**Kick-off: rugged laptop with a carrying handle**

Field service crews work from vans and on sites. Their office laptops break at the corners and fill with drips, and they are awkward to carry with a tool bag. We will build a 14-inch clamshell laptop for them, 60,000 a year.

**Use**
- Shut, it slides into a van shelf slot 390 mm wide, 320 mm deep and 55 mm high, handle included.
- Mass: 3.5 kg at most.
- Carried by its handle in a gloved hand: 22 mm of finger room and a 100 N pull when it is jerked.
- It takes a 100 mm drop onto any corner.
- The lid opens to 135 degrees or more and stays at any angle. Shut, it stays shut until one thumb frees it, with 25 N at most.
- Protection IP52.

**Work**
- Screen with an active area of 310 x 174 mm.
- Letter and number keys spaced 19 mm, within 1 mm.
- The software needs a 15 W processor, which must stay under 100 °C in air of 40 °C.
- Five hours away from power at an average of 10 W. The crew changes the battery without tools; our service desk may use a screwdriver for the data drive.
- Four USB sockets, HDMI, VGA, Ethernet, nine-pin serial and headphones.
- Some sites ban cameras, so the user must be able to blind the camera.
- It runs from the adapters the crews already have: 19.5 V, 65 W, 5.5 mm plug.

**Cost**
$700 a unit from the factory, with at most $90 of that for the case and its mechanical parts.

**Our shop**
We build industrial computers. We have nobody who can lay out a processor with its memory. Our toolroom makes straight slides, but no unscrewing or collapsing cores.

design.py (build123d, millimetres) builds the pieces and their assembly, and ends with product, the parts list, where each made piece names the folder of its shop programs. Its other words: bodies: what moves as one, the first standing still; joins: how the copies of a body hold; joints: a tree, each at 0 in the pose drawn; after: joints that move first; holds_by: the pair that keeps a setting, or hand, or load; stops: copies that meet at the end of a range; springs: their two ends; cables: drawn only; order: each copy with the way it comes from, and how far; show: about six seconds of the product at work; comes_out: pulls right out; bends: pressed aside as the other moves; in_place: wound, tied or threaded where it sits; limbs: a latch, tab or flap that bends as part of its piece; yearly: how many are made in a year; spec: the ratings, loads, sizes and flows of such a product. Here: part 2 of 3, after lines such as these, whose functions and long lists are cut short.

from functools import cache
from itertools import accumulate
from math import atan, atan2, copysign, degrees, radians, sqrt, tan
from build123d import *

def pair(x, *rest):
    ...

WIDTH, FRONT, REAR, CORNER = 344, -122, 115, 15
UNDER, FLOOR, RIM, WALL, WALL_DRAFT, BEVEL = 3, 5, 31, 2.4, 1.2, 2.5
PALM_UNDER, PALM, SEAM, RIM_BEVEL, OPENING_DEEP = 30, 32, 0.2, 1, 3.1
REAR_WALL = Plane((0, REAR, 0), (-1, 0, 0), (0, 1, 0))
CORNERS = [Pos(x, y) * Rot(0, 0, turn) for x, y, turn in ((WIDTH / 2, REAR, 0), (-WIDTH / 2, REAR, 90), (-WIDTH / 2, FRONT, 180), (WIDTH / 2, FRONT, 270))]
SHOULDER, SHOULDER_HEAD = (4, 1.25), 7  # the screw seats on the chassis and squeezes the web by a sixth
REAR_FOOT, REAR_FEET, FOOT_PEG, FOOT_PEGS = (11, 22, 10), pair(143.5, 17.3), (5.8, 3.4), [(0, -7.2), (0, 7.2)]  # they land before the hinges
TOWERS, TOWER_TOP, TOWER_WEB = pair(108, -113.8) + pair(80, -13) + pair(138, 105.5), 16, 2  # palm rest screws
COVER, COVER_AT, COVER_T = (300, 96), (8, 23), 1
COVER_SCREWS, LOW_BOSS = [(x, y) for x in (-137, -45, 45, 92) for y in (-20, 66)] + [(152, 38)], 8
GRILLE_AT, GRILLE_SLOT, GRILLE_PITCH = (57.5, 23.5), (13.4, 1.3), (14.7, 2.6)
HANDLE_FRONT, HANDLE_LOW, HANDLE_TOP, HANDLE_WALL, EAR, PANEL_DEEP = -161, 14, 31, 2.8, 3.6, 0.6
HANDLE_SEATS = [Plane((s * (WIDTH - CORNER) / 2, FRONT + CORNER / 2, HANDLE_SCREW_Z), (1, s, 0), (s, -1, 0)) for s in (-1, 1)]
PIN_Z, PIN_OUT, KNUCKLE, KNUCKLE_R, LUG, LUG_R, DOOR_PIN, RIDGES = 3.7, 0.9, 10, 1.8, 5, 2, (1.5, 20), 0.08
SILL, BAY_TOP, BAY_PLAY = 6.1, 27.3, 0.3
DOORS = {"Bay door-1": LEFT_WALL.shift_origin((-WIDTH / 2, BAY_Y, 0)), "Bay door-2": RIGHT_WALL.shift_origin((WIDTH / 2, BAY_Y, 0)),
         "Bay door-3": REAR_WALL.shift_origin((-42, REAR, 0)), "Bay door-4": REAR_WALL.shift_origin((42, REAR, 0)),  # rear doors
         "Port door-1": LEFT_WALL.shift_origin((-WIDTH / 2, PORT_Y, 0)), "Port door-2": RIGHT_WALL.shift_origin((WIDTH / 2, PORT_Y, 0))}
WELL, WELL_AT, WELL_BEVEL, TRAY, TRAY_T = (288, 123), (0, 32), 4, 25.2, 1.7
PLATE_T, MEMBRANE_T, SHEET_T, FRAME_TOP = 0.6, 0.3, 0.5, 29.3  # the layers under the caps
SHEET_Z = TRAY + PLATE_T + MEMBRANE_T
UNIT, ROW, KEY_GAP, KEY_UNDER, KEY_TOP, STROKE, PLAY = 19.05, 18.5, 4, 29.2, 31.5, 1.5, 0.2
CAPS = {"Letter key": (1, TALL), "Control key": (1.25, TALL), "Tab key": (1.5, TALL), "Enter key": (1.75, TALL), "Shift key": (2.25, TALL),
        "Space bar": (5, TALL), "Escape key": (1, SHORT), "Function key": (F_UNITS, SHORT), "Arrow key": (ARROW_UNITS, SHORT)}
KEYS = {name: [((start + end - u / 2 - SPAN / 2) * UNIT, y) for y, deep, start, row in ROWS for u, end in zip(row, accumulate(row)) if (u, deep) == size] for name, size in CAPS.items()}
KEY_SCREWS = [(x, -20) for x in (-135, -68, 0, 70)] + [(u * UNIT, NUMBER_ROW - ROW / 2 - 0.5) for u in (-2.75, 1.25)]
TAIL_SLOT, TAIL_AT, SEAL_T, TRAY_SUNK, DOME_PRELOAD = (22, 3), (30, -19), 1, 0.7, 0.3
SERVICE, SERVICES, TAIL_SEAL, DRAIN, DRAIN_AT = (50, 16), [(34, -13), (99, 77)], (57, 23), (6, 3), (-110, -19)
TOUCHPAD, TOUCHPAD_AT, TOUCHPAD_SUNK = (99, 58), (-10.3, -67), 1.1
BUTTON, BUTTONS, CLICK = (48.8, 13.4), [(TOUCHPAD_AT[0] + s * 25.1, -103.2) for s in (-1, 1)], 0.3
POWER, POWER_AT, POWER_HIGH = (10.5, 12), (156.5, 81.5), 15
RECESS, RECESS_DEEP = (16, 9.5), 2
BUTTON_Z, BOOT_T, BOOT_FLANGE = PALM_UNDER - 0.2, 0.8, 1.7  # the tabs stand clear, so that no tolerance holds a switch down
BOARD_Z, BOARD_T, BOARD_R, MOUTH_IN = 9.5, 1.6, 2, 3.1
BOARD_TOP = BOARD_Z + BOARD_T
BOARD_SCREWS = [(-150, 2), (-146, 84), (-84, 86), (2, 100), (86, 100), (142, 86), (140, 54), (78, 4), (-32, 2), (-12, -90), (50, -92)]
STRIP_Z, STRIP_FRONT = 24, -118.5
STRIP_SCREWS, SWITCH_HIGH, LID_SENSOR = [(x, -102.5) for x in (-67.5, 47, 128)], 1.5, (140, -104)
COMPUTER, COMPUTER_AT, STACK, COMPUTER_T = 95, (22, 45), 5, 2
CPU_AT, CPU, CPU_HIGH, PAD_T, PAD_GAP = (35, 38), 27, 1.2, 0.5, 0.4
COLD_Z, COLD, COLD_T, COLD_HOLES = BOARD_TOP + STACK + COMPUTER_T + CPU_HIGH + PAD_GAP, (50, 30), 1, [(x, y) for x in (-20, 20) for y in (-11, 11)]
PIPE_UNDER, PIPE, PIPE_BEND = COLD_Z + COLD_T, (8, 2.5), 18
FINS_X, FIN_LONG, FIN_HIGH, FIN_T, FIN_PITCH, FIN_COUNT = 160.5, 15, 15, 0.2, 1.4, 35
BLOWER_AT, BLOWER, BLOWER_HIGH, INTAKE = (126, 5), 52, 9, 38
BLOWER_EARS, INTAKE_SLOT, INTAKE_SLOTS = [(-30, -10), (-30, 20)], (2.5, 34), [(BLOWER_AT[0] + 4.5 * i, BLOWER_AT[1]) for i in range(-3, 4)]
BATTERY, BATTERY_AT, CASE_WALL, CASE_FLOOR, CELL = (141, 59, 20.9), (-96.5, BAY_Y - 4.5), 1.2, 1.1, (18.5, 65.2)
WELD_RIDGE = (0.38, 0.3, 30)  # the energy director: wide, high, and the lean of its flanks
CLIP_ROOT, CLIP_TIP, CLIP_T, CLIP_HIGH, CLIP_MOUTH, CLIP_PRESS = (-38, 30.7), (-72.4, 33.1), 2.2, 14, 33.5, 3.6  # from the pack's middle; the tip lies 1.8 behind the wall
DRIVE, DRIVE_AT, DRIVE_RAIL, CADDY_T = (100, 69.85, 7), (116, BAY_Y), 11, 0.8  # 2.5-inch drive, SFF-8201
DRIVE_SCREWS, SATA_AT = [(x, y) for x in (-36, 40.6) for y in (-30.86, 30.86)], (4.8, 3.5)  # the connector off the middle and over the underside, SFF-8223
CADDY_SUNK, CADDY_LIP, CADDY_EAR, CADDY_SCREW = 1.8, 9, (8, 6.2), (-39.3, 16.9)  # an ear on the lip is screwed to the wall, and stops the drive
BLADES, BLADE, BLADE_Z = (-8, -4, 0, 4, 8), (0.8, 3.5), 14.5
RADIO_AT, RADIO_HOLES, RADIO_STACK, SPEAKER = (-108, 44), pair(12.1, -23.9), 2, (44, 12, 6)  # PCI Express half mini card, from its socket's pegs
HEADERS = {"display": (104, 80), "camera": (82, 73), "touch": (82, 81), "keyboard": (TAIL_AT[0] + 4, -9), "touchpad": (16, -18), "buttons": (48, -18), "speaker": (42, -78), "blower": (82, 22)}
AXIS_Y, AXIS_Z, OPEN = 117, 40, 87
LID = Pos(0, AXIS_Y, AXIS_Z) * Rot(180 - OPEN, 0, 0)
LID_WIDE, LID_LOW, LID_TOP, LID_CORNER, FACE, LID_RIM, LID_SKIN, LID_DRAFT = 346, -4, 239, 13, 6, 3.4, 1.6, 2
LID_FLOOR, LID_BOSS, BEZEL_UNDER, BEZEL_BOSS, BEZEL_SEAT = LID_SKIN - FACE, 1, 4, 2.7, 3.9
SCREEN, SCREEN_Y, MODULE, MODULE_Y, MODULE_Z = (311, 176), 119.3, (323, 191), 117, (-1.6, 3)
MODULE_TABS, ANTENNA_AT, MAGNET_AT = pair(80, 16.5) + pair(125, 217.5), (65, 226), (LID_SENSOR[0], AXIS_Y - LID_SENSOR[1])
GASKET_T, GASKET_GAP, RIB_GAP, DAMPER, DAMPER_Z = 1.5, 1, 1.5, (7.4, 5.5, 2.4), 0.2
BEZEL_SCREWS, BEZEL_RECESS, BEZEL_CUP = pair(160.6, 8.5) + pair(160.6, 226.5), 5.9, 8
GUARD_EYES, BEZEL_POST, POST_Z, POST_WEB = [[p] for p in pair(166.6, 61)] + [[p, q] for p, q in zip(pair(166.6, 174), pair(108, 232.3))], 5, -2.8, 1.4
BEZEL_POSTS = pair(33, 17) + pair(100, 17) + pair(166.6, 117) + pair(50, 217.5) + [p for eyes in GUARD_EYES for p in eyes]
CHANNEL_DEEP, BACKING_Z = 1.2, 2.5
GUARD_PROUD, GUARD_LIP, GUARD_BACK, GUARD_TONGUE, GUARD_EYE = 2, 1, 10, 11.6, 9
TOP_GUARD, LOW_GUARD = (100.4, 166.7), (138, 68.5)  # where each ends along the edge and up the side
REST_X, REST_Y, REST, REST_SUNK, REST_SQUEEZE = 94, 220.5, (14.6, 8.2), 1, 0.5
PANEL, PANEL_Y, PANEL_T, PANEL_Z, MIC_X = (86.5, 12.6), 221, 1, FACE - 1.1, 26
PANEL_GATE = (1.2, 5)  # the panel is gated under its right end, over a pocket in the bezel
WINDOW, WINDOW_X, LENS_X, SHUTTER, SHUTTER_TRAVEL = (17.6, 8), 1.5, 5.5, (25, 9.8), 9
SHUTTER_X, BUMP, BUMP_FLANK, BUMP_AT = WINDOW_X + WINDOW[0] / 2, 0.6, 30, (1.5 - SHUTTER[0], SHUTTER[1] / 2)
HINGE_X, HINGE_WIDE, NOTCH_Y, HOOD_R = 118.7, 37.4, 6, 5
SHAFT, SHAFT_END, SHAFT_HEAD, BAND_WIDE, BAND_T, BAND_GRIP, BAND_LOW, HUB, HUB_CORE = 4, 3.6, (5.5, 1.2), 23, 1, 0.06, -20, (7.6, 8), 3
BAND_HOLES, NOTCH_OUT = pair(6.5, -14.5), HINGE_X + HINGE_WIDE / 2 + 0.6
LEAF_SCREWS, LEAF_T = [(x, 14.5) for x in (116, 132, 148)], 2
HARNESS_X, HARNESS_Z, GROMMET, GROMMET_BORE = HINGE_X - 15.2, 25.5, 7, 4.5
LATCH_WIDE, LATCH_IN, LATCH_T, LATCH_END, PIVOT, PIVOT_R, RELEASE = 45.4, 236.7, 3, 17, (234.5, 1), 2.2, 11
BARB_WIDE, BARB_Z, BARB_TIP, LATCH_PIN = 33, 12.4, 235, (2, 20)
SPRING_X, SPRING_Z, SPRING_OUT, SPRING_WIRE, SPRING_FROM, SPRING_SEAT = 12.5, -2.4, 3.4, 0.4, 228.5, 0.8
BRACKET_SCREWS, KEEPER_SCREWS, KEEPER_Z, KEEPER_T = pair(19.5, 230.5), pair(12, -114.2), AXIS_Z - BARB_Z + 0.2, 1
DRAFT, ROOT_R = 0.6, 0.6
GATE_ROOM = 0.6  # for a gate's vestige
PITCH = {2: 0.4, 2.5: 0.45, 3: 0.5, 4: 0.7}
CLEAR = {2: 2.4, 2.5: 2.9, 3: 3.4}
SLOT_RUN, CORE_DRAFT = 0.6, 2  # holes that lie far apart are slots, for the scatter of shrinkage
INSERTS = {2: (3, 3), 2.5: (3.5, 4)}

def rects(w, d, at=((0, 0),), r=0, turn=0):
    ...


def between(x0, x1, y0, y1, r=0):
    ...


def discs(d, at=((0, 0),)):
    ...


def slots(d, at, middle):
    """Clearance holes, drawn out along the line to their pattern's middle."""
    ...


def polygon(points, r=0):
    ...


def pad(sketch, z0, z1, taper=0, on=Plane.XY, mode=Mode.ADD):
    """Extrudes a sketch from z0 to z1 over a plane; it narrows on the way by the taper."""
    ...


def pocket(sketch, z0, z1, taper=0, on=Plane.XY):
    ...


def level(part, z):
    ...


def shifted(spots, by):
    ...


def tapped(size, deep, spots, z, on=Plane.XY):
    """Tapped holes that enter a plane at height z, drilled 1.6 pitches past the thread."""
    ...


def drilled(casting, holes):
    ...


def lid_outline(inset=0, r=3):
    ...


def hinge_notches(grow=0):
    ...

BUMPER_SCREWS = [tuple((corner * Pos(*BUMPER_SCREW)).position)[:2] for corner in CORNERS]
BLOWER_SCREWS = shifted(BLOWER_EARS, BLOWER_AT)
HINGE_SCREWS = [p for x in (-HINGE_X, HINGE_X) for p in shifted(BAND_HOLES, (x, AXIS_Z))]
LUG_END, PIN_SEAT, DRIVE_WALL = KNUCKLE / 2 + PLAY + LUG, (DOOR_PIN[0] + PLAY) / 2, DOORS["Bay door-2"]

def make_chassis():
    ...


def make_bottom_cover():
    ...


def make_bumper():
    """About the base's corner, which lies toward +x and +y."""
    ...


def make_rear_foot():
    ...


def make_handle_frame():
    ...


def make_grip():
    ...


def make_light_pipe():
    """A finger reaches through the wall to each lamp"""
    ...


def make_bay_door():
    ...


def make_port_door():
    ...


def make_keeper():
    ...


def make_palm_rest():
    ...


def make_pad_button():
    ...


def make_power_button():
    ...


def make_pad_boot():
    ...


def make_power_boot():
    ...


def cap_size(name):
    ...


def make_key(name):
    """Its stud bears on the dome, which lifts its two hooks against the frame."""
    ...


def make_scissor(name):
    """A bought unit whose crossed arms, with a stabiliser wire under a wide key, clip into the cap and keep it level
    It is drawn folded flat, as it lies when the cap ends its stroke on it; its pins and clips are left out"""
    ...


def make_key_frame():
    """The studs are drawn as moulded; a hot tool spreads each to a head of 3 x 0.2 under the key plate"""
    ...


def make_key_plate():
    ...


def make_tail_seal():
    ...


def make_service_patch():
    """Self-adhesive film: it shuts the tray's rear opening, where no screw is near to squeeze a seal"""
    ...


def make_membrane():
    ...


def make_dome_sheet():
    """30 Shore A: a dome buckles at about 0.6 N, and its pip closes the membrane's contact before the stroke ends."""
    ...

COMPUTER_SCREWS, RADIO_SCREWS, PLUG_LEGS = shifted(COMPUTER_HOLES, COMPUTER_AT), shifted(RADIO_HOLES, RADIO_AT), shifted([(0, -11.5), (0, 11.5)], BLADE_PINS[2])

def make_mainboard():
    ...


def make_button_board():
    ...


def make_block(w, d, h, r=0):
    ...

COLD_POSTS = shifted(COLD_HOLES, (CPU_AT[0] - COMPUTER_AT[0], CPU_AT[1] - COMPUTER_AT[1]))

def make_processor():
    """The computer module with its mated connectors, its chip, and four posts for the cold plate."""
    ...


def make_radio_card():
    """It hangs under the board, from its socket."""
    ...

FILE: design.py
def make_thermal_pad():
    return make_block(CPU - 5, CPU - 5, PAD_T, 1)


def make_cold_plate():
    with BuildPart() as part:
        pad(rects(*COLD, r=3), 0, COLD_T)
        pocket(discs(CLEAR[2], COLD_HOLES), 0, COLD_T)
    return part.part

def make_heat_pipe():
    with BuildPart() as part:
        with BuildLine() as path:
            FilletPolyline((CPU_AT[0] - 22, CPU_AT[1]), (FINS_X, CPU_AT[1]), (FINS_X, BLOWER_AT[1] - 23), radius=PIPE_BEND)
        with BuildSketch(Plane.YZ.offset(CPU_AT[0] - 22)), Locations((CPU_AT[1], PIPE[1] / 2)):
            SlotOverall(*PIPE)
        sweep(path=path.wire())
    return part.part


def make_fin_stack():
    """Zipped fins, stacked along z."""
    with BuildPart() as part:
        pad(rects(FIN_LONG, FIN_HIGH), 0, (FIN_COUNT - 1) * FIN_PITCH + FIN_T)
        gaps = [(0, i * FIN_PITCH + (FIN_PITCH + FIN_T) / 2) for i in range(FIN_COUNT - 1)]
        pocket(rects(FIN_HIGH - 2 * FIN_T, FIN_PITCH - FIN_T, gaps), -FIN_LONG, FIN_LONG, on=Plane.YZ)
    return part.part


def make_blower():
    with BuildPart() as part:
        pad(rects(BLOWER, BLOWER, r=2), 0, BLOWER_HIGH)
        pad(rects(10, 7, shifted(BLOWER_EARS, (1.5, 0)), 3), BOARD_Z - FLOOR, BOARD_TOP - FLOOR)
        pocket(discs(CLEAR[2.5], BLOWER_EARS), 0, BLOWER_HIGH)
        pocket(discs(BLOWER - 4) + between(0, BLOWER, 2 - BLOWER / 2, BLOWER / 2 - 2), 0.8, BLOWER_HIGH - 0.8)
        pocket(discs(INTAKE), 0, 1)
        pad(discs(20), 1.5, BLOWER_HIGH)
        for turn in range(0, 180, 20):
            pad(rects(BLOWER - 8, 0.6, turn=turn), 2, BLOWER_HIGH - 1.5)
    return part.part


SOCKET = (24, 8)  # the pack's contact block


def make_battery_tray():
    long, wide, high = BATTERY
    with BuildPart() as part:
        pad(rects(long, wide, r=2.5), high - CASE_FLOOR, 0, DRAFT)
        chamfer(level(part, 0), 0.6)
        # the clip is a strut that snaps behind the chassis's wall; a fingertip pushes its tab toward the pack
        (x0, y0), (x1, y1), side = CLIP_ROOT, CLIP_TIP, wide / 2 - 0.6
        strut = [(x0 + 1.8, side), (x0 + 5, side), (x0 + 1, y0 + CLIP_T), (x1, y1 + CLIP_T), (x1, y1), (x1 - 2.9, y1), (x1 - 2.9, y1 - 1.6), (x1 + 1, y1 - 1.6), (x1 + 3, y1 - 0.2), CLIP_ROOT]
        pad(polygon(strut), high - CASE_FLOOR, high - CASE_FLOOR - CLIP_HIGH, DRAFT)
        pocket(rects(long - 2 * CASE_WALL, wide - 2 * CASE_WALL, r=1.3), high - CASE_FLOOR, CASE_FLOOR, DRAFT)
        pocket(socket_window(), long / 2 - 2, long / 2, on=Plane.YZ)
    return part.part


def socket_window():
    return rects(SOCKET[0] + 0.4, SOCKET[1] + 0.4, [(0, BLADE_Z - SILL)], 0.5)


def make_battery_lid():
    long, wide, _ = BATTERY
    reach = WIDTH / 2 + BATTERY_AT[0] - PLAY
    with BuildPart() as part:
        pad(rects(long, wide, r=2.5) + between(-reach, 0, -12, 12), 0, CASE_FLOOR)
        pad(between(-reach, CASE_WALL - reach, -12, 12), 0, -2.5)  # lip to pull it by
        pad(rects(1, wide - 10, pair(long / 2 - CASE_WALL - 0.6, 0)) + rects(long - 10, 1, [(0, s * (wide / 2 - CASE_WALL - 0.6)) for s in (-1, 1)]), 0, -1.5)
        # the energy director is drawn as moulded; it melts into the tray's rim
        foot, high, lean = WELD_RIDGE
        outer, inner = (rects(long - 2 * inset, wide - 2 * inset, r=2.5 - inset) for inset in ((CASE_WALL - foot) / 2, (CASE_WALL + foot) / 2))
        pad(outer - inner, 0, -high, lean)
    return part.part


def make_cell_pack():
    d, long = CELL
    end = BATTERY[0] / 2
    with BuildPart() as part:
        cells = [(i * d, CASE_FLOOR + d / 2) for i in (-1, 0, 1)]
        pad(discs(d, cells) + rects(2 * d, d - 6, cells[1:2]), 2.5 - end, 2.5 - end + 2 * long + 1, on=Plane.YZ)
        pad(rects(2.6 * d, d - 4, cells[1:2]), end - 8, end - 2.5, on=Plane.YZ)  # protection board
        pad(rects(*SOCKET, [(0, BLADE_Z - SILL)]), end - 3, end - 1.5, on=Plane.YZ)
        pocket(rects(*BLADE, [(y, BLADE_Z - SILL) for y in BLADES]), end - 6, end, on=Plane.YZ)
    return part.part


def make_battery_plug():
    with BuildPart() as part:
        pad(between(0.5, 9, -13, 13), 0, 7)
        pad(rects(*BLADE, [(y, BLADE_Z - BOARD_TOP) for y in BLADES]), 0.5, -5.5, on=Plane.YZ)
    return part.part


def make_drive():
    with BuildPart() as part:
        pad(rects(*DRIVE[:2], r=1.5), 0, DRIVE[2])
        pocket(discs(3, DRIVE_SCREWS), 0, 3)
        pocket(rects(38, 1.2, [SATA_AT]), -DRIVE[0] / 2, 5 - DRIVE[0] / 2, on=Plane.YZ)
    return part.part


def make_drive_socket():  # SATA 7 + 15, Amphenol 10029364, from the drive's end: its nose enters by 4.75
    with BuildPart() as part:
        pad(between(-6, -1, -21.2, 21.2), 0, 6)
        pad(rects(38, 1.2, [(0, DRIVE_RAIL + CADDY_T + SATA_AT[1] - BOARD_TOP)]), -1, 4.75, on=Plane.YZ)
    return part.part


CADDY_START, CADDY_END, CADDY_R = 8 - DRIVE[0] / 2, WIDTH / 2 - DRIVE_AT[0] - CADDY_SUNK + CADDY_T, 1

def make_caddy():
    """A tray under the drive, with a lip to pull it out by."""
    with BuildPart() as part:
        with BuildSketch(Plane.XZ) as side:
            Polygon((CADDY_START, 0), (CADDY_END, 0), (CADDY_END, CADDY_LIP), (CADDY_END - CADDY_T, CADDY_LIP), (CADDY_END - CADDY_T, CADDY_T), (CADDY_START, CADDY_T), align=None)
            fillet(side.vertices().sort_by_distance((CADDY_END - CADDY_T, CADDY_T))[0], CADDY_R)
            fillet(side.vertices().sort_by_distance((CADDY_END, 0))[0], CADDY_R + CADDY_T)
        extrude(amount=DRIVE[1] / 2, both=True)
        ear = between(-DRIVE[1] / 2 - CADDY_EAR[0], 0, CADDY_LIP - CADDY_EAR[1], CADDY_LIP) - discs(CLEAR[2.5], [(CADDY_SCREW[0], CADDY_SCREW[1] - DRIVE_RAIL)])
        pad(ear, CADDY_END - CADDY_T, CADDY_END, on=Plane.YZ)
        pocket(discs(CLEAR[3], DRIVE_SCREWS), 0, CADDY_T)
    return part.part


def make_touchpad():
    with BuildPart() as part:
        pad(rects(*TOUCHPAD, r=1.7), 0, 0.8)
        pad(rects(20, 8, [(28, 0)]), 0, -2)
    return part.part


def make_switch(wide, body, high):
    with BuildPart() as part:
        pad(rects(wide, wide), 0, body)
        pocket(discs(wide - 2.4), 0.3, body)
    with BuildPart() as plunger:
        pad(discs(wide - 2.5), 0.3 + CLICK, high)
    return part.part, plunger.part


# Lid
LID_SCREWS = [(s * x, y) for s in (-1, 1) for x, y in LEAF_SCREWS] + BRACKET_SCREWS
SHELL_HOLES = tapped(2.5, 4.7, LID_SCREWS, LID_BOSS) + tapped(2.5, 4.2, MODULE_TABS, DAMPER_Z) + tapped(2.5, 5.5, BEZEL_SCREWS, BEZEL_BOSS)


def tongue_outline(x, y, grow=0):
    """From a bezel screw out through the lid's corner."""
    sx, sy = (1 if x > 0 else -1), (1 if y > 100 else -1)
    return discs(GUARD_TONGUE + grow, [(x, y)]) + rects(9 + grow, GUARD_TONGUE + grow, [(x + sx * (3.2 + grow / 3), y + sy * (3.2 + grow / 3))], turn=45 * sx * sy)


def eye_outline(x, y, grow=0, run=0):
    """From a bezel post out through the nearest rim; the notch for it runs on toward the corner."""
    side, end, wide = copysign(1, x), copysign(1, y - MODULE_Y), GUARD_EYE / 2 + grow
    if y > LID_TOP - GUARD_BACK:
        return discs(2 * wide, [(x, y)]) + between(x - side * wide, x + side * (wide + run), y, LID_TOP + 1)
    return discs(2 * wide, [(x, y)]) + between(x, side * (LID_WIDE / 2 + 1), y - end * wide, y + end * (wide + run))


def gasket_outline():
    return rects(SCREEN[0] + 10, SCREEN[1] + 10, r=1) - rects(SCREEN[0] + 2, SCREEN[1] + 2, r=1)


@cache
def shell_casting():
    with BuildPart() as part:
        pad(lid_outline() - hinge_notches(), FACE, -FACE, LID_DRAFT)
        chamfer(level(part, -FACE), 1.2)
        chamfer(level(part, FACE), 0.8)
        pocket(lid_outline(LID_RIM, 1.5) - hinge_notches(2.4), FACE, LID_FLOOR, LID_DRAFT)
        fillet(level(part, LID_FLOOR), ROOT_R)
        pocket(lid_outline(LID_RIM, 1.5), BEZEL_UNDER, FACE, -CORE_DRAFT)
        # ribs that stiffen the back, and a frame for the screen's rear gasket
        pad(rects(2.4, 215, [(x, 120) for x in (-105, -60, -20, 20, 60, 105)], 0.5), LID_FLOOR, MODULE_Z[0] - RIB_GAP, 3)
        pad(rects(LID_WIDE - 5, 2.4, [(0, y) for y in (45, 80, 117, 154, 189)], 0.5), LID_FLOOR, MODULE_Z[0] - RIB_GAP, 3)
        pad(Pos(0, SCREEN_Y) * gasket_outline(), LID_FLOOR, MODULE_Z[0] - GASKET_GAP, 3)
        pad(discs(6.4, MODULE_TABS), LID_FLOOR, DAMPER_Z, 3)
        pad(discs(6.4, LID_SCREWS), LID_FLOOR, LID_BOSS, 3)
        pad(discs(6.8, BEZEL_SCREWS), LID_FLOOR, BEZEL_BOSS, 3)
        pad(discs(8, BEZEL_POSTS), LID_FLOOR, POST_Z, 3)
        pocket(discs(5.4, BEZEL_POSTS), -FACE, POST_Z - POST_WEB, 3)
        pocket(slots(2.6, BEZEL_POSTS, (0, MODULE_Y)), POST_Z, POST_Z - POST_WEB, -CORE_DRAFT)
        for spot, eyes in zip(BEZEL_SCREWS, GUARD_EYES):
            pocket(tongue_outline(*spot, 0.4) + [eye_outline(*eye, 0.2, 7) for eye in eyes], BEZEL_BOSS, FACE, -CORE_DRAFT)
        pocket(rects(HUB[1] + 3.6, 16, pair(NOTCH_OUT + HUB[1] / 2 - 1, 2), 1), FACE, LID_FLOOR, LID_DRAFT)
        pocket(rects(8, 4.4, pair(2 * HINGE_X - NOTCH_OUT - 1, 1.8)), FACE, -2, LID_DRAFT)  # harness slots
        pocket(between(-LATCH_WIDE / 2 - 0.8, LATCH_WIDE / 2 + 0.8, LID_TOP - 5, LID_TOP + 5, 1), FACE, -FACE, LID_DRAFT)
    return part.part


def make_lid_shell():
    return drilled(shell_casting(), SHELL_HOLES)


def make_guard(corner):
    x, y = BEZEL_SCREWS[corner]
    side, (along, up), end = (1 if x > 0 else -1), *((TOP_GUARD, LID_TOP + 5) if y > 100 else (LOW_GUARD, LID_LOW - 5))
    high = FACE + GUARD_LIP
    with BuildPart() as part:
        pad(lid_outline(-GUARD_PROUD, 4), -high, high)
        fillet(level(part, high) + level(part, -high), 2)
        pad(between(side * along, side * LID_WIDE, up, end), -high, high, mode=Mode.INTERSECT)
        pocket(lid_outline(), -FACE, FACE)
        pocket(lid_outline(LID_RIM + 0.1, 1.5), 0, high)
        pocket(lid_outline(GUARD_BACK, 2), 0, -high)
        pad(tongue_outline(x, y) + [eye_outline(*eye) for eye in GUARD_EYES[corner]], BEZEL_BOSS, BEZEL_UNDER)
        pocket(discs(BEZEL_CUP + PLAY, [(x, y)]), BEZEL_BOSS, BEZEL_UNDER)
        pocket(discs(BEZEL_POST, GUARD_EYES[corner]), -high, BEZEL_UNDER)
    return part.part


def bump_outline():
    run = BUMP / tan(radians(BUMP_FLANK))
    return Pos(*BUMP_AT) * polygon([(-run - 0.25, 0), (run + 0.25, 0), (0.25, BUMP), (-0.25, BUMP)])


def make_bezel():
    channel = between(SHUTTER_X - SHUTTER[0] - SHUTTER_TRAVEL, SHUTTER_X, PANEL_Y - SHUTTER[1] / 2 - PLAY, PANEL_Y + SHUTTER[1] / 2 + PLAY)
    notches = [Pos(SHUTTER_X - run, PANEL_Y + 0.05) * bump_outline() for run in (0, SHUTTER_TRAVEL)]
    with BuildPart() as part:
        pad(lid_outline(LID_RIM + SEAM, 1.4) - hinge_notches(0.3) - rects(BARB_WIDE + 1, 4, [(0, BARB_TIP + 1.7)]), BEZEL_UNDER, FACE)
        pad(rects(PANEL[0] + 2.5, PANEL[1] + 0.6, [(0, PANEL_Y)], 1) + rects(REST[0] + 2, REST[1] + 2, pair(REST_X, REST_Y), 3), BEZEL_UNDER, BACKING_Z)
        pad(discs(BEZEL_CUP, BEZEL_SCREWS), BEZEL_UNDER, BEZEL_BOSS)
        pad(discs(BEZEL_POST, BEZEL_POSTS), BEZEL_UNDER, POST_Z, DRAFT)
        pocket(discs(1.75, BEZEL_POSTS), POST_Z, BEZEL_UNDER - 0.2)
        pad(discs(8.2, [MAGNET_AT]) - discs(6.1, [MAGNET_AT]), BEZEL_UNDER, BACKING_Z)
        pocket(rects(SCREEN[0] + 1.4, SCREEN[1] + 1.4, [(0, SCREEN_Y)], 1.2), FACE, BEZEL_UNDER, 19)
        pocket(discs(BEZEL_RECESS, BEZEL_SCREWS), FACE, BEZEL_SEAT)
        pocket(rects(*REST, pair(REST_X, REST_Y), 2.4), FACE, FACE - REST_SUNK)
        pocket(rects(PANEL[0] + 0.6, PANEL[1] + 0.6, [(0, PANEL_Y)], 2.8), FACE, PANEL_Z)
        pocket(rects(PANEL_GATE[0] + 1, PANEL_GATE[1] + 1, [((PANEL[0] - PANEL_GATE[0]) / 2 - PLAY, PANEL_Y)]), PANEL_Z, PANEL_Z - GATE_ROOM)
        pocket(channel + notches, PANEL_Z, PANEL_Z - CHANNEL_DEEP)
        pocket(slots(CLEAR[2.5], BEZEL_SCREWS, (0, MODULE_Y)) + discs(4, [(LENS_X, PANEL_Y)]) + discs(1.5, pair(MIC_X, PANEL_Y)), 0, FACE)
    return part.part


def make_camera_panel():
    with BuildPart() as part:
        pad(rects(*PANEL, r=2.5), 0, PANEL_T)
        pocket(rects(*WINDOW, [(WINDOW_X, 0)], 1.2) + discs(1.5, pair(MIC_X, 0)), 0, PANEL_T)
    return part.part


def make_shutter():
    """About its right end. The bump on its leaf clicks into a notch at each end of the travel."""
    long, wide = SHUTTER
    with BuildPart() as part:
        pad(between(-long, 0, -wide / 2, wide / 2) + bump_outline(), 0, 0.9)
        pocket(between(-long - 1, 7 - long, wide / 2 - 2, wide / 2 - 0.9), 0, 0.9)
        pad(rects(1.5, WINDOW[1] - 2, [(-1.6, 0)], 0.6), 0.9, 2.4)
    return part.part


def make_rest_pad():
    """40 Shore A. Shutting squeezes it, so that it keeps the latch tight and lifts the lid when this is freed."""
    high = REST_SUNK + AXIS_Z - FACE - PALM + RECESS_DEEP + REST_SQUEEZE
    with BuildPart() as part:
        pad(rects(*REST, r=2.4), 0, high, 2)
        fillet(level(part, high), 1)
        pocket(rects(REST[0] - 5, REST[1] - 5, r=1), 0, high - 2.5)
    return part.part


def make_gasket():
    with BuildPart() as part:
        pad(gasket_outline(), 0, GASKET_T)
    return part.part


def make_screen():
    with BuildPart() as part:
        pad(rects(*MODULE, [(0, MODULE_Y)]), *MODULE_Z)
        pad(rects(9, 12, [(x, y + (1.5 if y < MODULE_Y else -1.5)) for x, y in MODULE_TABS], 2) - discs(DAMPER[1], MODULE_TABS), DAMPER_Z + 0.8, DAMPER_Z + DAMPER[2] - 0.8)
    return part.part


def make_hinge_band():
    r = (SHAFT - BAND_GRIP) / 2
    with BuildPart() as part:
        with BuildSketch(Plane.YZ):
            with BuildLine():
                CenterArc((0, 0), r + BAND_T / 2, 0, 290)
                Line((r + BAND_T / 2, 0), (r + BAND_T / 2, BAND_LOW))
            trace(line_width=BAND_T)
        extrude(amount=BAND_WIDE / 2, both=True)
        pocket(discs(CLEAR[3], BAND_HOLES), 0, -HOOD_R, on=Plane.XZ)
    return part.part


JOURNAL = BAND_WIDE / 2 + NOTCH_OUT + 0.1 - HINGE_X
SHAFT_LONG = JOURNAL + HUB[1]


def make_hinge_shaft():
    """Its knurled end passes the band without touching it; the cone then opens the band."""
    with BuildPart() as part:
        pad(discs(SHAFT_HEAD[0]), -SHAFT_HEAD[1], 0)
        pad(discs(SHAFT), 0, JOURNAL - 0.6)
        pad(discs(SHAFT), JOURNAL - 0.6, JOURNAL, degrees(atan((SHAFT - SHAFT_END) / 1.2)))
        pad(discs(SHAFT_END), JOURNAL, SHAFT_LONG)
        chamfer(level(part, SHAFT_LONG), 0.3)
    return part.part


def leaf_holes(side):
    return [{"at": (side * (NOTCH_OUT + 0.1), 0, 0), "along": (side, 0, 0), "d": SHAFT_END - 0.3, "depth": HUB[1] + 1, "ream": SHAFT_END - RIDGES}]


def leaf_casting(side):
    x0, x1 = side * (NOTCH_OUT + 0.1), side * (NOTCH_OUT + 0.1 + HUB[1])
    screws = [(side * x, y) for x, y in LEAF_SCREWS]
    with BuildPart() as part:
        pad(discs(HUB[0]), x0, x1, on=Plane.YZ)
        pad(between(x0, x1, 0, 11), LID_BOSS + LEAF_T, 0)
        pad(between(screws[0][0] - side * 4, screws[-1][0] + side * 4, 10, 19, 2), LID_BOSS, LID_BOSS + LEAF_T)
        pocket(discs(CLEAR[2.5], screws), 0, FACE)
        pocket(discs(HUB_CORE), x0, x1, on=Plane.YZ)
    return part.part


def make_hinge_leaf(side):
    return drilled(leaf_casting(side), leaf_holes(side))


HOOD_LOW, HOOD_BACK, HOOD_SEAT, HOOD_STOP = PALM + 0.1 - AXIS_Z, (SHAFT - BAND_GRIP) / 2 + BAND_T, 1.4, 36


def hood_channel():
    """Clear of the band's curl; only the tail is clamped."""
    r = HOOD_BACK + PLAY
    return discs(2 * r, [(-PLAY, 0)]) + polygon([(-r - PLAY, 0), (HOOD_LOW * tan(radians(LID_DRAFT)) - r - PLAY, HOOD_LOW), (HOOD_BACK, HOOD_LOW), (HOOD_BACK, 0)])


def make_hinge_cover():
    """Its thick back is clamped on the band's tail, and stops the lid when this lies flat."""
    lean, outside = tan(radians(LID_DRAFT)), 10
    stop = [(NOTCH_Y + (FACE - max(z, -FACE)) * lean, z) for z in (0, -FACE, BAND_LOW)]
    with BuildPart() as part:
        pad(discs(2 * HOOD_R) + polygon([(-HOOD_R, 0), (HOOD_LOW * lean - HOOD_R, HOOD_LOW), (HOOD_R, HOOD_LOW), (HOOD_R, 0)]), -HINGE_WIDE / 2, HINGE_WIDE / 2, on=Plane.YZ)
        draft(part.faces().filter_by(Axis.X), Plane.XY.offset(HOOD_LOW), 1)
        pad(between(-HOOD_STOP / 2, HOOD_STOP / 2, BAND_LOW, -3), -HOOD_BACK, -outside, 2, Plane.XZ)
        pocket(hood_channel() + polygon([*stop, (outside, BAND_LOW), (outside, 0)]), -HINGE_WIDE / 2, HINGE_WIDE / 2, on=Plane.YZ)
        pocket(discs(3.9, BAND_HOLES), -outside, 0, 2, Plane.XZ)
        pocket(discs(6.4, BAND_HOLES), -outside, -HOOD_BACK - HOOD_SEAT, 2, Plane.XZ)
    return part.part


def latch_casting():
    out = LATCH_IN + LATCH_T
    along = Plane((0, 0, 0), (1, 0, 0), (0, -1, 0))
    with BuildPart() as part:
        pad(between(-LATCH_WIDE / 2, LATCH_WIDE / 2, -FACE, LATCH_END, 1.5), -LATCH_IN, -out, on=along)
        pocket(between(2.2 - LATCH_WIDE / 2, LATCH_WIDE / 2 - 2.2, 2, LATCH_END + 2, 1), -out, 1.3 - out, on=along)
        pad(polygon([(LATCH_IN, BARB_Z), (BARB_TIP, BARB_Z), (BARB_TIP, BARB_Z + 0.6), (LATCH_IN, LATCH_END)]), -BARB_WIDE / 2, BARB_WIDE / 2, on=Plane.YZ)
        knuckle = discs(2 * PIVOT_R, [PIVOT]) + between(PIVOT[0], LATCH_IN + 1, PIVOT[1] - PIVOT_R, PIVOT[1] + PIVOT_R)
        for s in (-1, 1):
            pad(knuckle, s * 4.2, s * LATCH_PIN[1] / 2, on=Plane.YZ)
        pocket(discs(SPRING_OUT + 0.5, pair(SPRING_X, SPRING_Z)), -LATCH_IN, -LATCH_IN - SPRING_SEAT, on=along)
    return part.part


LATCH_HOLES = [{"at": (-LATCH_PIN[1] / 2, *PIVOT), "along": (1, 0, 0), "d": LATCH_PIN[0] + PLAY, "depth": LATCH_PIN[1] + 1}]
BRACKET_HALF = BRACKET_SCREWS[1][0] + 3
BRACKET_HOLES = [{"at": (-4, *PIVOT), "along": (1, 0, 0), "d": LATCH_PIN[0], "depth": 9}]


def make_latch():
    return drilled(latch_casting(), LATCH_HOLES)


def bracket_casting():
    """The lug's two flats stop the latch at rest and when it is pressed. The ears are short, so that a stock drill reaches the lug past them."""
    (ear, y), seat = BRACKET_SCREWS[1], SPRING_OUT / 2 + 1.5
    low, top, knee = LID_FLOOR + 0.1, LID_BOSS + LEAF_T, PIVOT[1] - PIVOT_R * tan(radians(RELEASE / 2))
    with BuildPart() as part:
        pad(rects(2 * BRACKET_HALF, 5.6, [(0, y)], 1.5) - between(3.5 - ear, ear - 3.5, 232, 240), LID_BOSS, top)
        pad(between(-SPRING_X - seat, SPRING_X + seat, SPRING_FROM - 1.6, 232, 0.6), LID_BOSS, low, 1)
        pad(polygon([(230, top), (LATCH_IN, top + 0.6), (LATCH_IN, knee), (LATCH_IN - (knee - low) * tan(radians(RELEASE)), low), (230, low)]), -4, 4, on=Plane.YZ)
        pocket(rects(SPRING_OUT + 0.5, 8, pair(SPRING_X, SPRING_FROM + 4)), low, SPRING_Z + SPRING_OUT / 2 + 0.2, 1)
        pocket(rects(4.6, 8, pair(SPRING_X - seat - 2.3, SPRING_FROM + 4)), low, LID_BOSS, 1)
        pocket(discs(CLEAR[2.5], BRACKET_SCREWS), low, top)
    return part.part


def make_latch_bracket():
    return drilled(bracket_casting(), BRACKET_HOLES)


SPRING_LONG = LATCH_IN + SPRING_SEAT - SPRING_FROM


def make_tube(outer, inner, long):
    with BuildPart() as part:
        pad(discs(outer) - discs(inner), 0, long)
    return part.part


def make_latch_spring():
    return make_tube(SPRING_OUT, SPRING_OUT - 2 * SPRING_WIRE, SPRING_LONG)


# Standard parts
def make_screw(d, long, head, high, sunk=False):
    with BuildPart() as part:
        pad(discs(d), 0, -long)
        if sunk:
            pad(discs(head), 0, -high, 45)
        else:
            pad(discs(head), 0, high)
            fillet(level(part, high), high / 2)
        top = 0 if sunk else high
        pocket(rects(0.55 * head, d / 5) + rects(d / 5, 0.55 * head), top, top - 0.6 * high)
    return part.part


def make_shoulder_screw(long, shoulder):
    with BuildPart() as part:
        add(Pos(0, 0, shoulder) * make_screw(2.5, long + shoulder, SHOULDER_HEAD, 0.8))
        pad(discs(SHOULDER[0]), 0, shoulder)
    return part.part


def make_pin(d, long, start, end):
    """The ridges beside its grooves stand out between two fractions of its length; they are drawn as a collar"""
    with BuildPart() as part:
        pad(discs(d), 0, long)
        chamfer(part.edges().filter_by(GeomType.CIRCLE), d / 10)
        pad(discs(d + RIDGES), start * long, end * long)
    return part.part


def make_grommet(outer, hole, bore, wall, lip):
    with BuildPart() as part:
        pad(discs(outer), lip, -wall - lip)
        pocket(discs(outer) - discs(hole), 0, -wall)
        pocket(discs(bore), lip, -wall - lip)
    return part.part


def make_standoff(d, high):
    with BuildPart() as part:
        pad(discs(d + 2.4), 0, high)
        pad(discs(d + 1), 0, -1.4)
        pocket(discs(d), -2, high)
    return part.part


def make_insert(d):
    outer, long = INSERTS[d]
    with BuildPart() as part:
        pad(discs(outer) - discs(d), 0, -long)
    return part.part


def places(spots, z, on=Location(), flip=False):
    return [on * Pos(*spot, z) * Rot(180 * flip, 0, 0) for spot in spots]


if __name__ == "__main__":
    sets = {name: (make_key(name), make_scissor(name)) for name in CAPS}
    keys, scissors = ({name: [Pos(*spot) * sets[name][n] for spot in spots] for name, spots in KEYS.items()} for n in range(2))
    doors = [door.location for door in DOORS.values()]
    hinges = [Pos(x, AXIS_Y, AXIS_Z) for x in (-HINGE_X, HINGE_X)]
    battery, drive = Pos(*BATTERY_AT, SILL), Pos(*DRIVE_AT, DRIVE_RAIL)
    wafer, pan5, pan6 = make_screw(2.5, 6, 4.5, 0.8), make_screw(2.5, 5, 5, 2.1), make_screw(2.5, 6, 5, 2.1)
    click, power = make_switch(5.2, 1.1, SWITCH_HIGH), make_switch(6, 3.5, POWER_HIGH)

    def copies(piece, spots):
        return [spot * piece for spot in spots]

    assembly = Compound(children=[
        Location() * make_chassis(),  # Chassis-1

        Pos(0, 0, UNDER - COVER_T) * make_bottom_cover(),  # Bottom cover-1
        *copies(wafer, places(COVER_SCREWS, UNDER - COVER_T, flip=True)),  # Cover screw
        *copies(make_bumper(), CORNERS),  # Bumper
        *copies(make_rear_foot(), places(REAR_FEET, 0, REAR_WALL.location)),  # Rear foot
        *copies(make_shoulder_screw(4.5, SHOULDER[1]), places(BUMPER_SCREWS, UNDER, flip=True) + places(REAR_FEET, 0, REAR_WALL.location)),  # Bumper screw
        Location() * make_handle_frame(),  # Handle frame-1
        Location() * make_grip(),  # Grip-1
        Location() * make_light_pipe(),  # Light pipe-1
        *copies(make_screw(4, 10, 7.5, 1.75, sunk=True), [seat.offset(EAR - PANEL_DEEP).location for seat in HANDLE_SEATS]),  # Handle screw
        *copies(make_bay_door(), doors[:4]),  # Bay door
        *copies(make_port_door(), doors[4:]),  # Port door
        *copies(make_pin(*DOOR_PIN, 1 / 3, 2 / 3), [door * Pos(-DOOR_PIN[1] / 2, PIN_Z, PIN_OUT) * Rot(0, 90, 0) for door in doors]),  # Door pin
        Pos(0, 0, KEEPER_Z) * make_keeper(),  # Keeper-1
        *copies(wafer, places(KEEPER_SCREWS, KEEPER_Z + KEEPER_T)),  # Keeper screw
        Pos(0, FRONT + WALL, RIM) * Rot(WALL_DRAFT - 90, 0, 0) * Pos(GRILLE_AT[0], RIM - GRILLE_AT[1], 0) * make_block(*SPEAKER, 1),  # Speaker-1
        Pos(0, 0, BOARD_Z) * make_mainboard(),  # Mainboard-1
        *copies(pan5, places(BOARD_SCREWS, BOARD_TOP)),  # Board screw
        Pos(*COMPUTER_AT, BOARD_TOP) * make_processor(),  # Processor-1
        *copies(pan6, places(COMPUTER_SCREWS, BOARD_TOP + STACK + COMPUTER_T)),  # Processor screw
        Pos(*RADIO_AT, BOARD_Z) * make_radio_card(),  # Radio card-1
        *copies(make_standoff(2, RADIO_STACK), places(RADIO_SCREWS, BOARD_Z, flip=True)),  # Card standoff
        *copies(make_screw(2, 4, 4, 1.6), places(RADIO_SCREWS, BOARD_Z - RADIO_STACK - 1, flip=True)),  # Card screw
        Pos(BATTERY_AT[0] + BATTERY[0] / 2, BATTERY_AT[1], BOARD_TOP) * make_battery_plug(),  # Battery plug-1
        Pos(DRIVE_AT[0] - DRIVE[0] / 2, DRIVE_AT[1] + SATA_AT[0], BOARD_TOP) * make_drive_socket(),  # Drive socket-1
        Pos(*POWER_AT, BOARD_TOP) * power[0],  # Power switch-1
        Pos(*POWER_AT, BOARD_TOP) * power[1],  # Power plunger-1
        *copies(make_standoff(2.5, STACK), places(COMPUTER_SCREWS, BOARD_TOP)),  # Standoff
        Pos(*CPU_AT, COLD_Z - PAD_T) * make_thermal_pad(),  # Thermal pad-1
        Pos(*CPU_AT, COLD_Z) * make_cold_plate(),  # Cold plate-1
        *copies(make_screw(2, 4, 4, 1.6), places(shifted(COLD_HOLES, CPU_AT), PIPE_UNDER)),  # Cooler screw
        Pos(0, 0, PIPE_UNDER) * make_heat_pipe(),  # Heat pipe-1
        Pos(FINS_X, BLOWER_AT[1] + (FIN_COUNT - 1) * FIN_PITCH / 2, PIPE_UNDER - FIN_HIGH / 2) * Rot(90, 0, 0) * make_fin_stack(),  # Fin stack-1
        Pos(*BLOWER_AT, FLOOR) * make_blower(),  # Blower-1
        *copies(pan5, places(BLOWER_SCREWS, BOARD_TOP)),  # Blower screw
        battery * make_battery_tray(),  # Battery tray-1
        battery * make_cell_pack(),  # Cell pack-1
        battery * Pos(0, 0, BATTERY[2] - CASE_FLOOR) * make_battery_lid(),  # Battery lid-1
        drive * make_caddy(),  # Caddy-1
        drive * Pos(0, 0, CADDY_T) * make_drive(),  # Drive-1
        *copies(make_screw(3, 3, 5.5, 1), places(DRIVE_SCREWS, 0, drive, flip=True)),  # Drive screw
        DRIVE_WALL.location * Pos(*CADDY_SCREW, CADDY_T - CADDY_SUNK) * wafer,  # Caddy screw-1
        Location() * make_palm_rest(),  # Palm rest-1
        *copies(make_insert(2.5), places(TOWERS, TOWER_TOP, flip=True) + places(STRIP_SCREWS, STRIP_Z + BOARD_T, flip=True)),  # Insert
        *copies(pan6, places(TOWERS, TOWER_TOP - TOWER_WEB, flip=True)),  # Palm screw
        Pos(*TOUCHPAD_AT, PALM - TOUCHPAD_SUNK) * make_touchpad(),  # Touchpad-1
        *copies(make_pad_button(), places(BUTTONS, BUTTON_Z)),  # Pad button
        Pos(*POWER_AT, BUTTON_Z) * make_power_button(),  # Power button-1
        Pos(TOUCHPAD_AT[0], BUTTONS[0][1], PALM_UNDER) * make_pad_boot(),  # Pad boot-1
        Pos(*POWER_AT, PALM_UNDER) * make_power_boot(),  # Power boot-1
        Pos(0, 0, STRIP_Z) * make_button_board(),  # Button board-1
        *copies(click[0], places(BUTTONS, STRIP_Z + BOARD_T)),  # Click switch
        *copies(click[1], places(BUTTONS, STRIP_Z + BOARD_T)),  # Click plunger
        *copies(pan5, places(STRIP_SCREWS, STRIP_Z, flip=True)),  # Button board screw
        *copies(make_insert(2), places(KEY_SCREWS, TRAY)),  # Keyboard insert
        Pos(*SERVICES[0], TRAY - TRAY_SUNK) * make_tail_seal(),  # Tail seal-1
        Pos(*SERVICES[1], TRAY - TRAY_SUNK) * make_service_patch(),  # Service patch-1
        Pos(0, 0, TRAY) * make_key_plate(),  # Key plate-1
        Pos(0, 0, TRAY + PLATE_T) * make_membrane(),  # Membrane-1
        Pos(0, 0, SHEET_Z) * make_dome_sheet(),  # Dome sheet-1
        Location() * make_key_frame(),  # Key frame-1
        *copies(make_screw(2, 7, 4, 0.6), places(KEY_SCREWS, FRAME_TOP)),  # Keyboard screw
        *keys["Letter key"],  # Letter key
        *scissors["Letter key"],  # Letter key scissor
        *keys["Control key"],  # Control key
        *scissors["Control key"],  # Control key scissor
        *keys["Tab key"],  # Tab key
        *scissors["Tab key"],  # Tab key scissor
        *keys["Enter key"],  # Enter key
        *scissors["Enter key"],  # Enter key scissor
        *keys["Shift key"],  # Shift key
        *scissors["Shift key"],  # Shift key scissor
        *keys["Space bar"],  # Space bar
        *scissors["Space bar"],  # Space bar scissor
        *keys["Escape key"],  # Escape key
        *scissors["Escape key"],  # Escape key scissor
        *keys["Function key"],  # Function key
        *scissors["Function key"],  # Function key scissor
        *keys["Arrow key"],  # Arrow key
        *scissors["Arrow key"],  # Arrow key scissor
        *copies(make_grommet(GROMMET + 1.4, GROMMET, GROMMET_BORE, 2.6, 1), places(pair(HARNESS_X, HARNESS_Z), 0, REAR_WALL.location)),  # Grommet
        *copies(make_hinge_band(), hinges),  # Hinge band
        *copies(make_hinge_cover(), hinges),  # Hinge cover
        *copies(make_screw(3, 10, 5.5, 1), places(HINGE_SCREWS, AXIS_Y + HOOD_BACK + HOOD_SEAT - REAR, REAR_WALL.location)),  # Hinge screw
        *copies(make_hinge_shaft(), [LID * Pos(s * (HINGE_X - BAND_WIDE / 2), 0, 0) * Rot(0, s * 90, 0) for s in (-1, 1)]),  # Hinge shaft
        LID * make_hinge_leaf(-1),  # Left hinge leaf-1
        LID * make_hinge_leaf(1),  # Right hinge leaf-1
        LID * make_lid_shell(),  # Lid shell-1
        *copies(wafer, places(LID_SCREWS, LID_BOSS + LEAF_T, LID)),  # Lid screw
        LID * make_latch_bracket(),  # Latch bracket-1
        LID * make_latch(),  # Latch-1
        LID * Pos(-LATCH_PIN[1] / 2, *PIVOT) * Rot(0, 90, 0) * make_pin(*LATCH_PIN, 1 / 3, 2 / 3),  # Latch pin-1
        *copies(make_latch_spring(), [LID * Pos(x, SPRING_FROM, SPRING_Z) * Rot(-90, 0, 0) for x in (-SPRING_X, SPRING_X)]),  # Latch spring
        LID * make_screen(),  # Screen-1
        *copies(make_grommet(*DAMPER[:2], SHOULDER[0], DAMPER[2] - 1.6, 0.8), places(MODULE_TABS, DAMPER_Z + DAMPER[2] - 0.8, LID)),  # Screen damper
        *copies(make_shoulder_screw(3.5, DAMPER[2]), places(MODULE_TABS, DAMPER_Z, LID)),  # Screen screw
        *copies(make_gasket(), [LID * Pos(0, SCREEN_Y, z) for z in (MODULE_Z[1], MODULE_Z[0] - GASKET_T)]),  # Gasket
        LID * make_guard(0),  # Lower left guard-1
        LID * make_guard(1),  # Lower right guard-1
        LID * make_guard(2),  # Upper left guard-1
        LID * make_guard(3),  # Upper right guard-1
        LID * make_bezel(),  # Bezel-1
        *copies(pan6, places(BEZEL_SCREWS, BEZEL_SEAT, LID)),  # Bezel screw
        *copies(make_screw(2.2, 6.5, 4.2, 1.8), places(BEZEL_POSTS, POST_Z - POST_WEB, LID, flip=True)),  # Back screw
        LID * Pos(*MAGNET_AT, BEZEL_UNDER - 3) * Cylinder(3, 3, align=(Align.CENTER, Align.CENTER, Align.MIN)),  # Lid magnet-1
        *copies(make_rest_pad(), places(pair(REST_X, REST_Y), FACE - REST_SUNK, LID)),  # Rest pad
        LID * Pos(0, PANEL_Y, PANEL_Z) * make_camera_panel(),  # Camera panel-1
        LID * Pos(SHUTTER_X, PANEL_Y, PANEL_Z - CHANNEL_DEEP + 0.1) * make_shutter(),  # Shutter-1
        LID * Pos(0, PANEL_Y, BACKING_Z - 3.5) * make_block(60, 8, 3.5),  # Camera-1
        *copies(make_block(40, 10, 0.5), places(pair(*ANTENNA_AT), BEZEL_UNDER - 0.5, LID)),  # Antenna
    ])


# The product
def named(name, count, first=1):
    return [f"{name}-{n}" for n in range(first, first + count)]


def in_lid(x, y, z):
    return tuple((LID * Pos(x, y, z)).position)


def lid_way(x, y, z):
    return tuple(Vector(in_lid(x, y, z)) - LID.position)


def put(copies, way=None, travel=40):
    return {"put": [copies] if isinstance(copies, str) else copies, **({"from": tuple(way), "travel": travel} if way else {})}


def group(name, *steps):
    return {"group": name, "steps": list(steps)}


def made(name, material, finish, **more):
    return {name: {"folder": name.lower().replace(" ", "_"), "material": material, "finish": finish, **more}}


def bought(name, what, finish, material, grams, **more):
    return {name: {"bought": what, "finish": finish, "material": material, "grams": grams, **more}}


def screw(name, kind, d, long, start=0, finish="blackened steel"):
    return bought(name, f"{kind} M{d}x{long}", finish, "steel", d * d * long / 100, threads=[{"male": True, "d": d, "pitch": PITCH[d], "from": [0, 0, -start], "to": [0, 0, -long]}])


def nut(d, x, y, z0, z1):
    return {"male": False, "d": d, "pitch": PITCH[d], "from": [x, y, z0], "to": [x, y, z1]}


def cable(d, *through):
    return {"d": d, "finish": "black rubber", "through": list(through)}


UP, DOWN, OUT, BACK = (0, 0, 1), (0, 0, -1), lid_way(0, 0, 1), lid_way(0, 0, -1)
CASE, DARK, SOFT, PAINT = "#23252b plastic", "#141518 plastic", "#2b2c2e rubber", "#25272b paint"
KEY_COPIES, SCISSORS = ([copy for name, spots in KEYS.items() for copy in named(name + part, len(spots))] for part in ("", " scissor"))
GUARDS = ["Lower left guard", "Lower right guard", "Upper left guard", "Upper right guard"]
BUTTON_SETS = {"left click": ("Pad button-1", "Click plunger-1", BUTTONS[0]), "right click": ("Pad button-2", "Click plunger-2", BUTTONS[1]), "power": ("Power button-1", "Power plunger-1", POWER_AT)}
BAYS = {"battery": ("Bay door-1", BATTERY_AT, BATTERY[0], {"battery clip": CLIP_PRESS}), "drive": ("Bay door-2", DRIVE_AT, DRIVE[0], {"caddy screw": 5040})}


def to_board(header, aside=0):
    return ["base", (HEADERS[header][0] + aside, HEADERS[header][1], BOARD_TOP + 1), DOWN]


def leads(start, way, header, *past):
    """Supply and return, side by side."""
    beside = Vector(abs(way[1]) + abs(way[2]), abs(way[0]))
    return [cable(0.9, *[["base", tuple(Vector(at) + beside * aside), way] for at in (start, *past)], to_board(header, aside)) for aside in (-0.5, 0.5)]


def round_screen(s):
    x, down = s * (MODULE[0] / 2 + 1.3), lid_way(0, -1, 0)
    return [["lid", in_lid(s * 130, 225, 0), (s, 0, 0)], ["lid", in_lid(x, 205, 0), down], ["lid", in_lid(x, 50, 0), down], ["lid", in_lid(x, 34, -3), down],
            ["lid", in_lid(s * 155, 23.3, -3), (-s, 0, 0)], ["lid", in_lid(s * 80, 23.3, -3), (-s, 0, 0)]]


def through_hinge(s):
    """It takes the lid's twist over 25 along the axis, and runs down between the hinge cover and the wall."""
    x = s * HARNESS_X
    return [["lid", in_lid(s * 70, 10, 0), lid_way(0, -1, 0)], *[["lid", in_lid(s * along, 1.4, 0), (s, 0, 0)] for along in (76, HARNESS_X - 5)],
            ["base", (x, AXIS_Y, AXIS_Z - 4), DOWN], ["base", (x, REAR + 3.2, HARNESS_Z + 4), DOWN], *[["base", (x, y, HARNESS_Z), (0, -1, 0)] for y in (REAR, REAR - 4)]]


def from_screen(d, x, header):
    return cable(d, ["lid", in_lid(x, MODULE_Y - MODULE[1] / 2, 0), lid_way(0, -1, 0)], *through_hinge(1), to_board(header))


def to_radio(aside):
    x = aside - HARNESS_X - 1
    return [*round_screen(-1), *through_hinge(-1), ["base", (x, 101, BOARD_TOP), DOWN], *[["base", (x, y, BOARD_Z - 2), (0, -1, 0)] for y in (94, RADIO_AT[1] + 4.5)]]

product = {
    "name": "Semi-rugged 14-inch laptop",
    "yearly": 60000,
    "pieces": {
        **made("Chassis", "aluminium A380", PAINT), **made("Lid shell", "aluminium A380", PAINT),
        **made("Bottom cover", "aluminium 5052-H32", PAINT), **made("Palm rest", "PC-ABS V0", "#30333a plastic"), **made("Bezel", "PC-ABS V0", DARK),
        **made("Handle frame", "PA6-GF30", CASE), **made("Grip", "TPE", SOFT), **made("Light pipe", "PC", "clear"), **made("Bumper", "TPE", SOFT), **made("Rear foot", "TPE", SOFT),
        **made("Bay door", "PC-ABS V0", CASE), **made("Port door", "PC-ABS V0", CASE), **made("Keeper", "stainless steel 304", "stainless steel"),
        **made("Mainboard", "FR4", "green"), **made("Button board", "FR4", "green"),
        **made("Thermal pad", "silicone", "grey rubber"), **made("Cold plate", "copper", "copper"), **made("Fin stack", "copper", "copper"),  # the pad's silicone is filled with ceramic, 5 W/(m K)
        **made("Battery tray", "PC-ABS V0", DARK), **made("Battery lid", "PC-ABS V0", DARK), **made("Caddy", "stainless steel 304", "stainless steel"),
        **made("Pad button", "ABS", "#2c2e33 plastic"), **made("Power button", "ABS", CASE), **made("Pad boot", "rubber EPDM", "black rubber"), **made("Power boot", "rubber EPDM", "black rubber"),
        **made("Key plate", "aluminium 5052-H32", "aluminium"), **made("Dome sheet", "silicone", "grey rubber"), **made("Key frame", "ABS", CASE), **made("Tail seal", "foam", "black foam"),
        **made("Service patch", "PET", "black plastic"),
        **{k: v for name in CAPS for k, v in made(name, "ABS", DARK).items()}, **{k: v for name in GUARDS for k, v in made(name, "TPE", SOFT).items()},
        **made("Hinge band", "steel C45", "blackened steel"), **made("Hinge shaft", "alloy steel 42CrMo4", "steel"), **made("Hinge cover", "aluminium A380", "#141518 paint"),
        **made("Left hinge leaf", "alloy steel 42CrMo4", "blackened steel"), **made("Right hinge leaf", "alloy steel 42CrMo4", "blackened steel"),
        **made("Latch", "zinc", "chrome"), **made("Latch bracket", "zinc", "zinc"), **made("Latch spring", "spring steel", "steel"),
        **made("Gasket", "foam", "black foam"), **made("Rest pad", "rubber EPDM", "black rubber"), **made("Camera panel", "PC-ABS", DARK), **made("Shutter", "acetal (POM)", DARK, flexible=True),  # only the shutter's leaf bends
        **bought("Screen", "14.0-inch LCD module 1366 x 768, logic 3.3 V, one eDP lane, LED backlight 6 to 21 V 3 W, resistive touch layer with USB controller", "#59606e plastic", "glass", 420),
        **bought("Camera", "USB camera module with two microphones, 3.3 V", "black plastic", "FR4", 3), **bought("Antenna", "flat WLAN antenna with lead", "copper", "copper", 1),
        **bought("Membrane", "printed three-film key membrane with tail", "clear", "PET", 13), **bought("Touchpad", "resistive touchpad module 99 x 58, 3.3 V", "#34363c plastic", "FR4", 12),
        **bought("Processor", "COM Express Compact type 6 module: dual-core processor 15 W, 8 GB memory, firmware and Ethernet, 8.5 to 20 V", "green plastic", "FR4", 65,
                 threads=[nut(2, *spot, STACK, COLD_Z - BOARD_TOP) for spot in COLD_POSTS]),
        **{k: v for name in CAPS for k, v in bought(f"{name} scissor", "key scissor unit for a cap of {:.0f} x {}, stroke 1.5".format(*cap_size(name)), "white plastic", "acetal (POM)", round(0.2 * CAPS[name][0], 2)).items()},
        **bought("Radio card", "WLAN card in its socket", "steel", "FR4", 6), **bought("Speaker", "box speaker 8 ohm 2 W", "black plastic", "ABS", 8),
        **bought("Blower", "blower fan 52 x 52 x 9, 5 V 2 W", "black plastic", "PBT-GF30", 24), **bought("Heat pipe", "heat pipe 6 x 200, flattened to 2.5", "copper", "copper", 18),
        **bought("Cell pack", "lithium-ion pack of six 18650 cells, 11.1 V 65 Wh, with fuse, protection board and thermistor", "blue plastic", "steel", 295),
        **bought("Battery plug", "five-blade battery connector, 8 A", "black plastic", "PBT-GF30", 3), **bought("Drive socket", "SATA 22-pin connector", "black plastic", "PBT-GF30", 3),
        **bought("Drive", "2.5-inch SATA solid-state drive, 7 mm", "aluminium", "aluminium", 55, threads=[nut(3, *spot, 0, 3) for spot in DRIVE_SCREWS]),
        **bought("Power switch", "tactile switch 6 x 6 x 15", "black plastic", "PA6", 0.3), **bought("Power plunger", "tactile switch 6 x 6 x 15", "black plastic", "PA6", 0.2),
        **bought("Click switch", "tactile switch 5.2 x 5.2 x 1.5", "black plastic", "PA6", 0.05), **bought("Click plunger", "tactile switch 5.2 x 5.2 x 1.5", "black plastic", "PA6", 0.01),
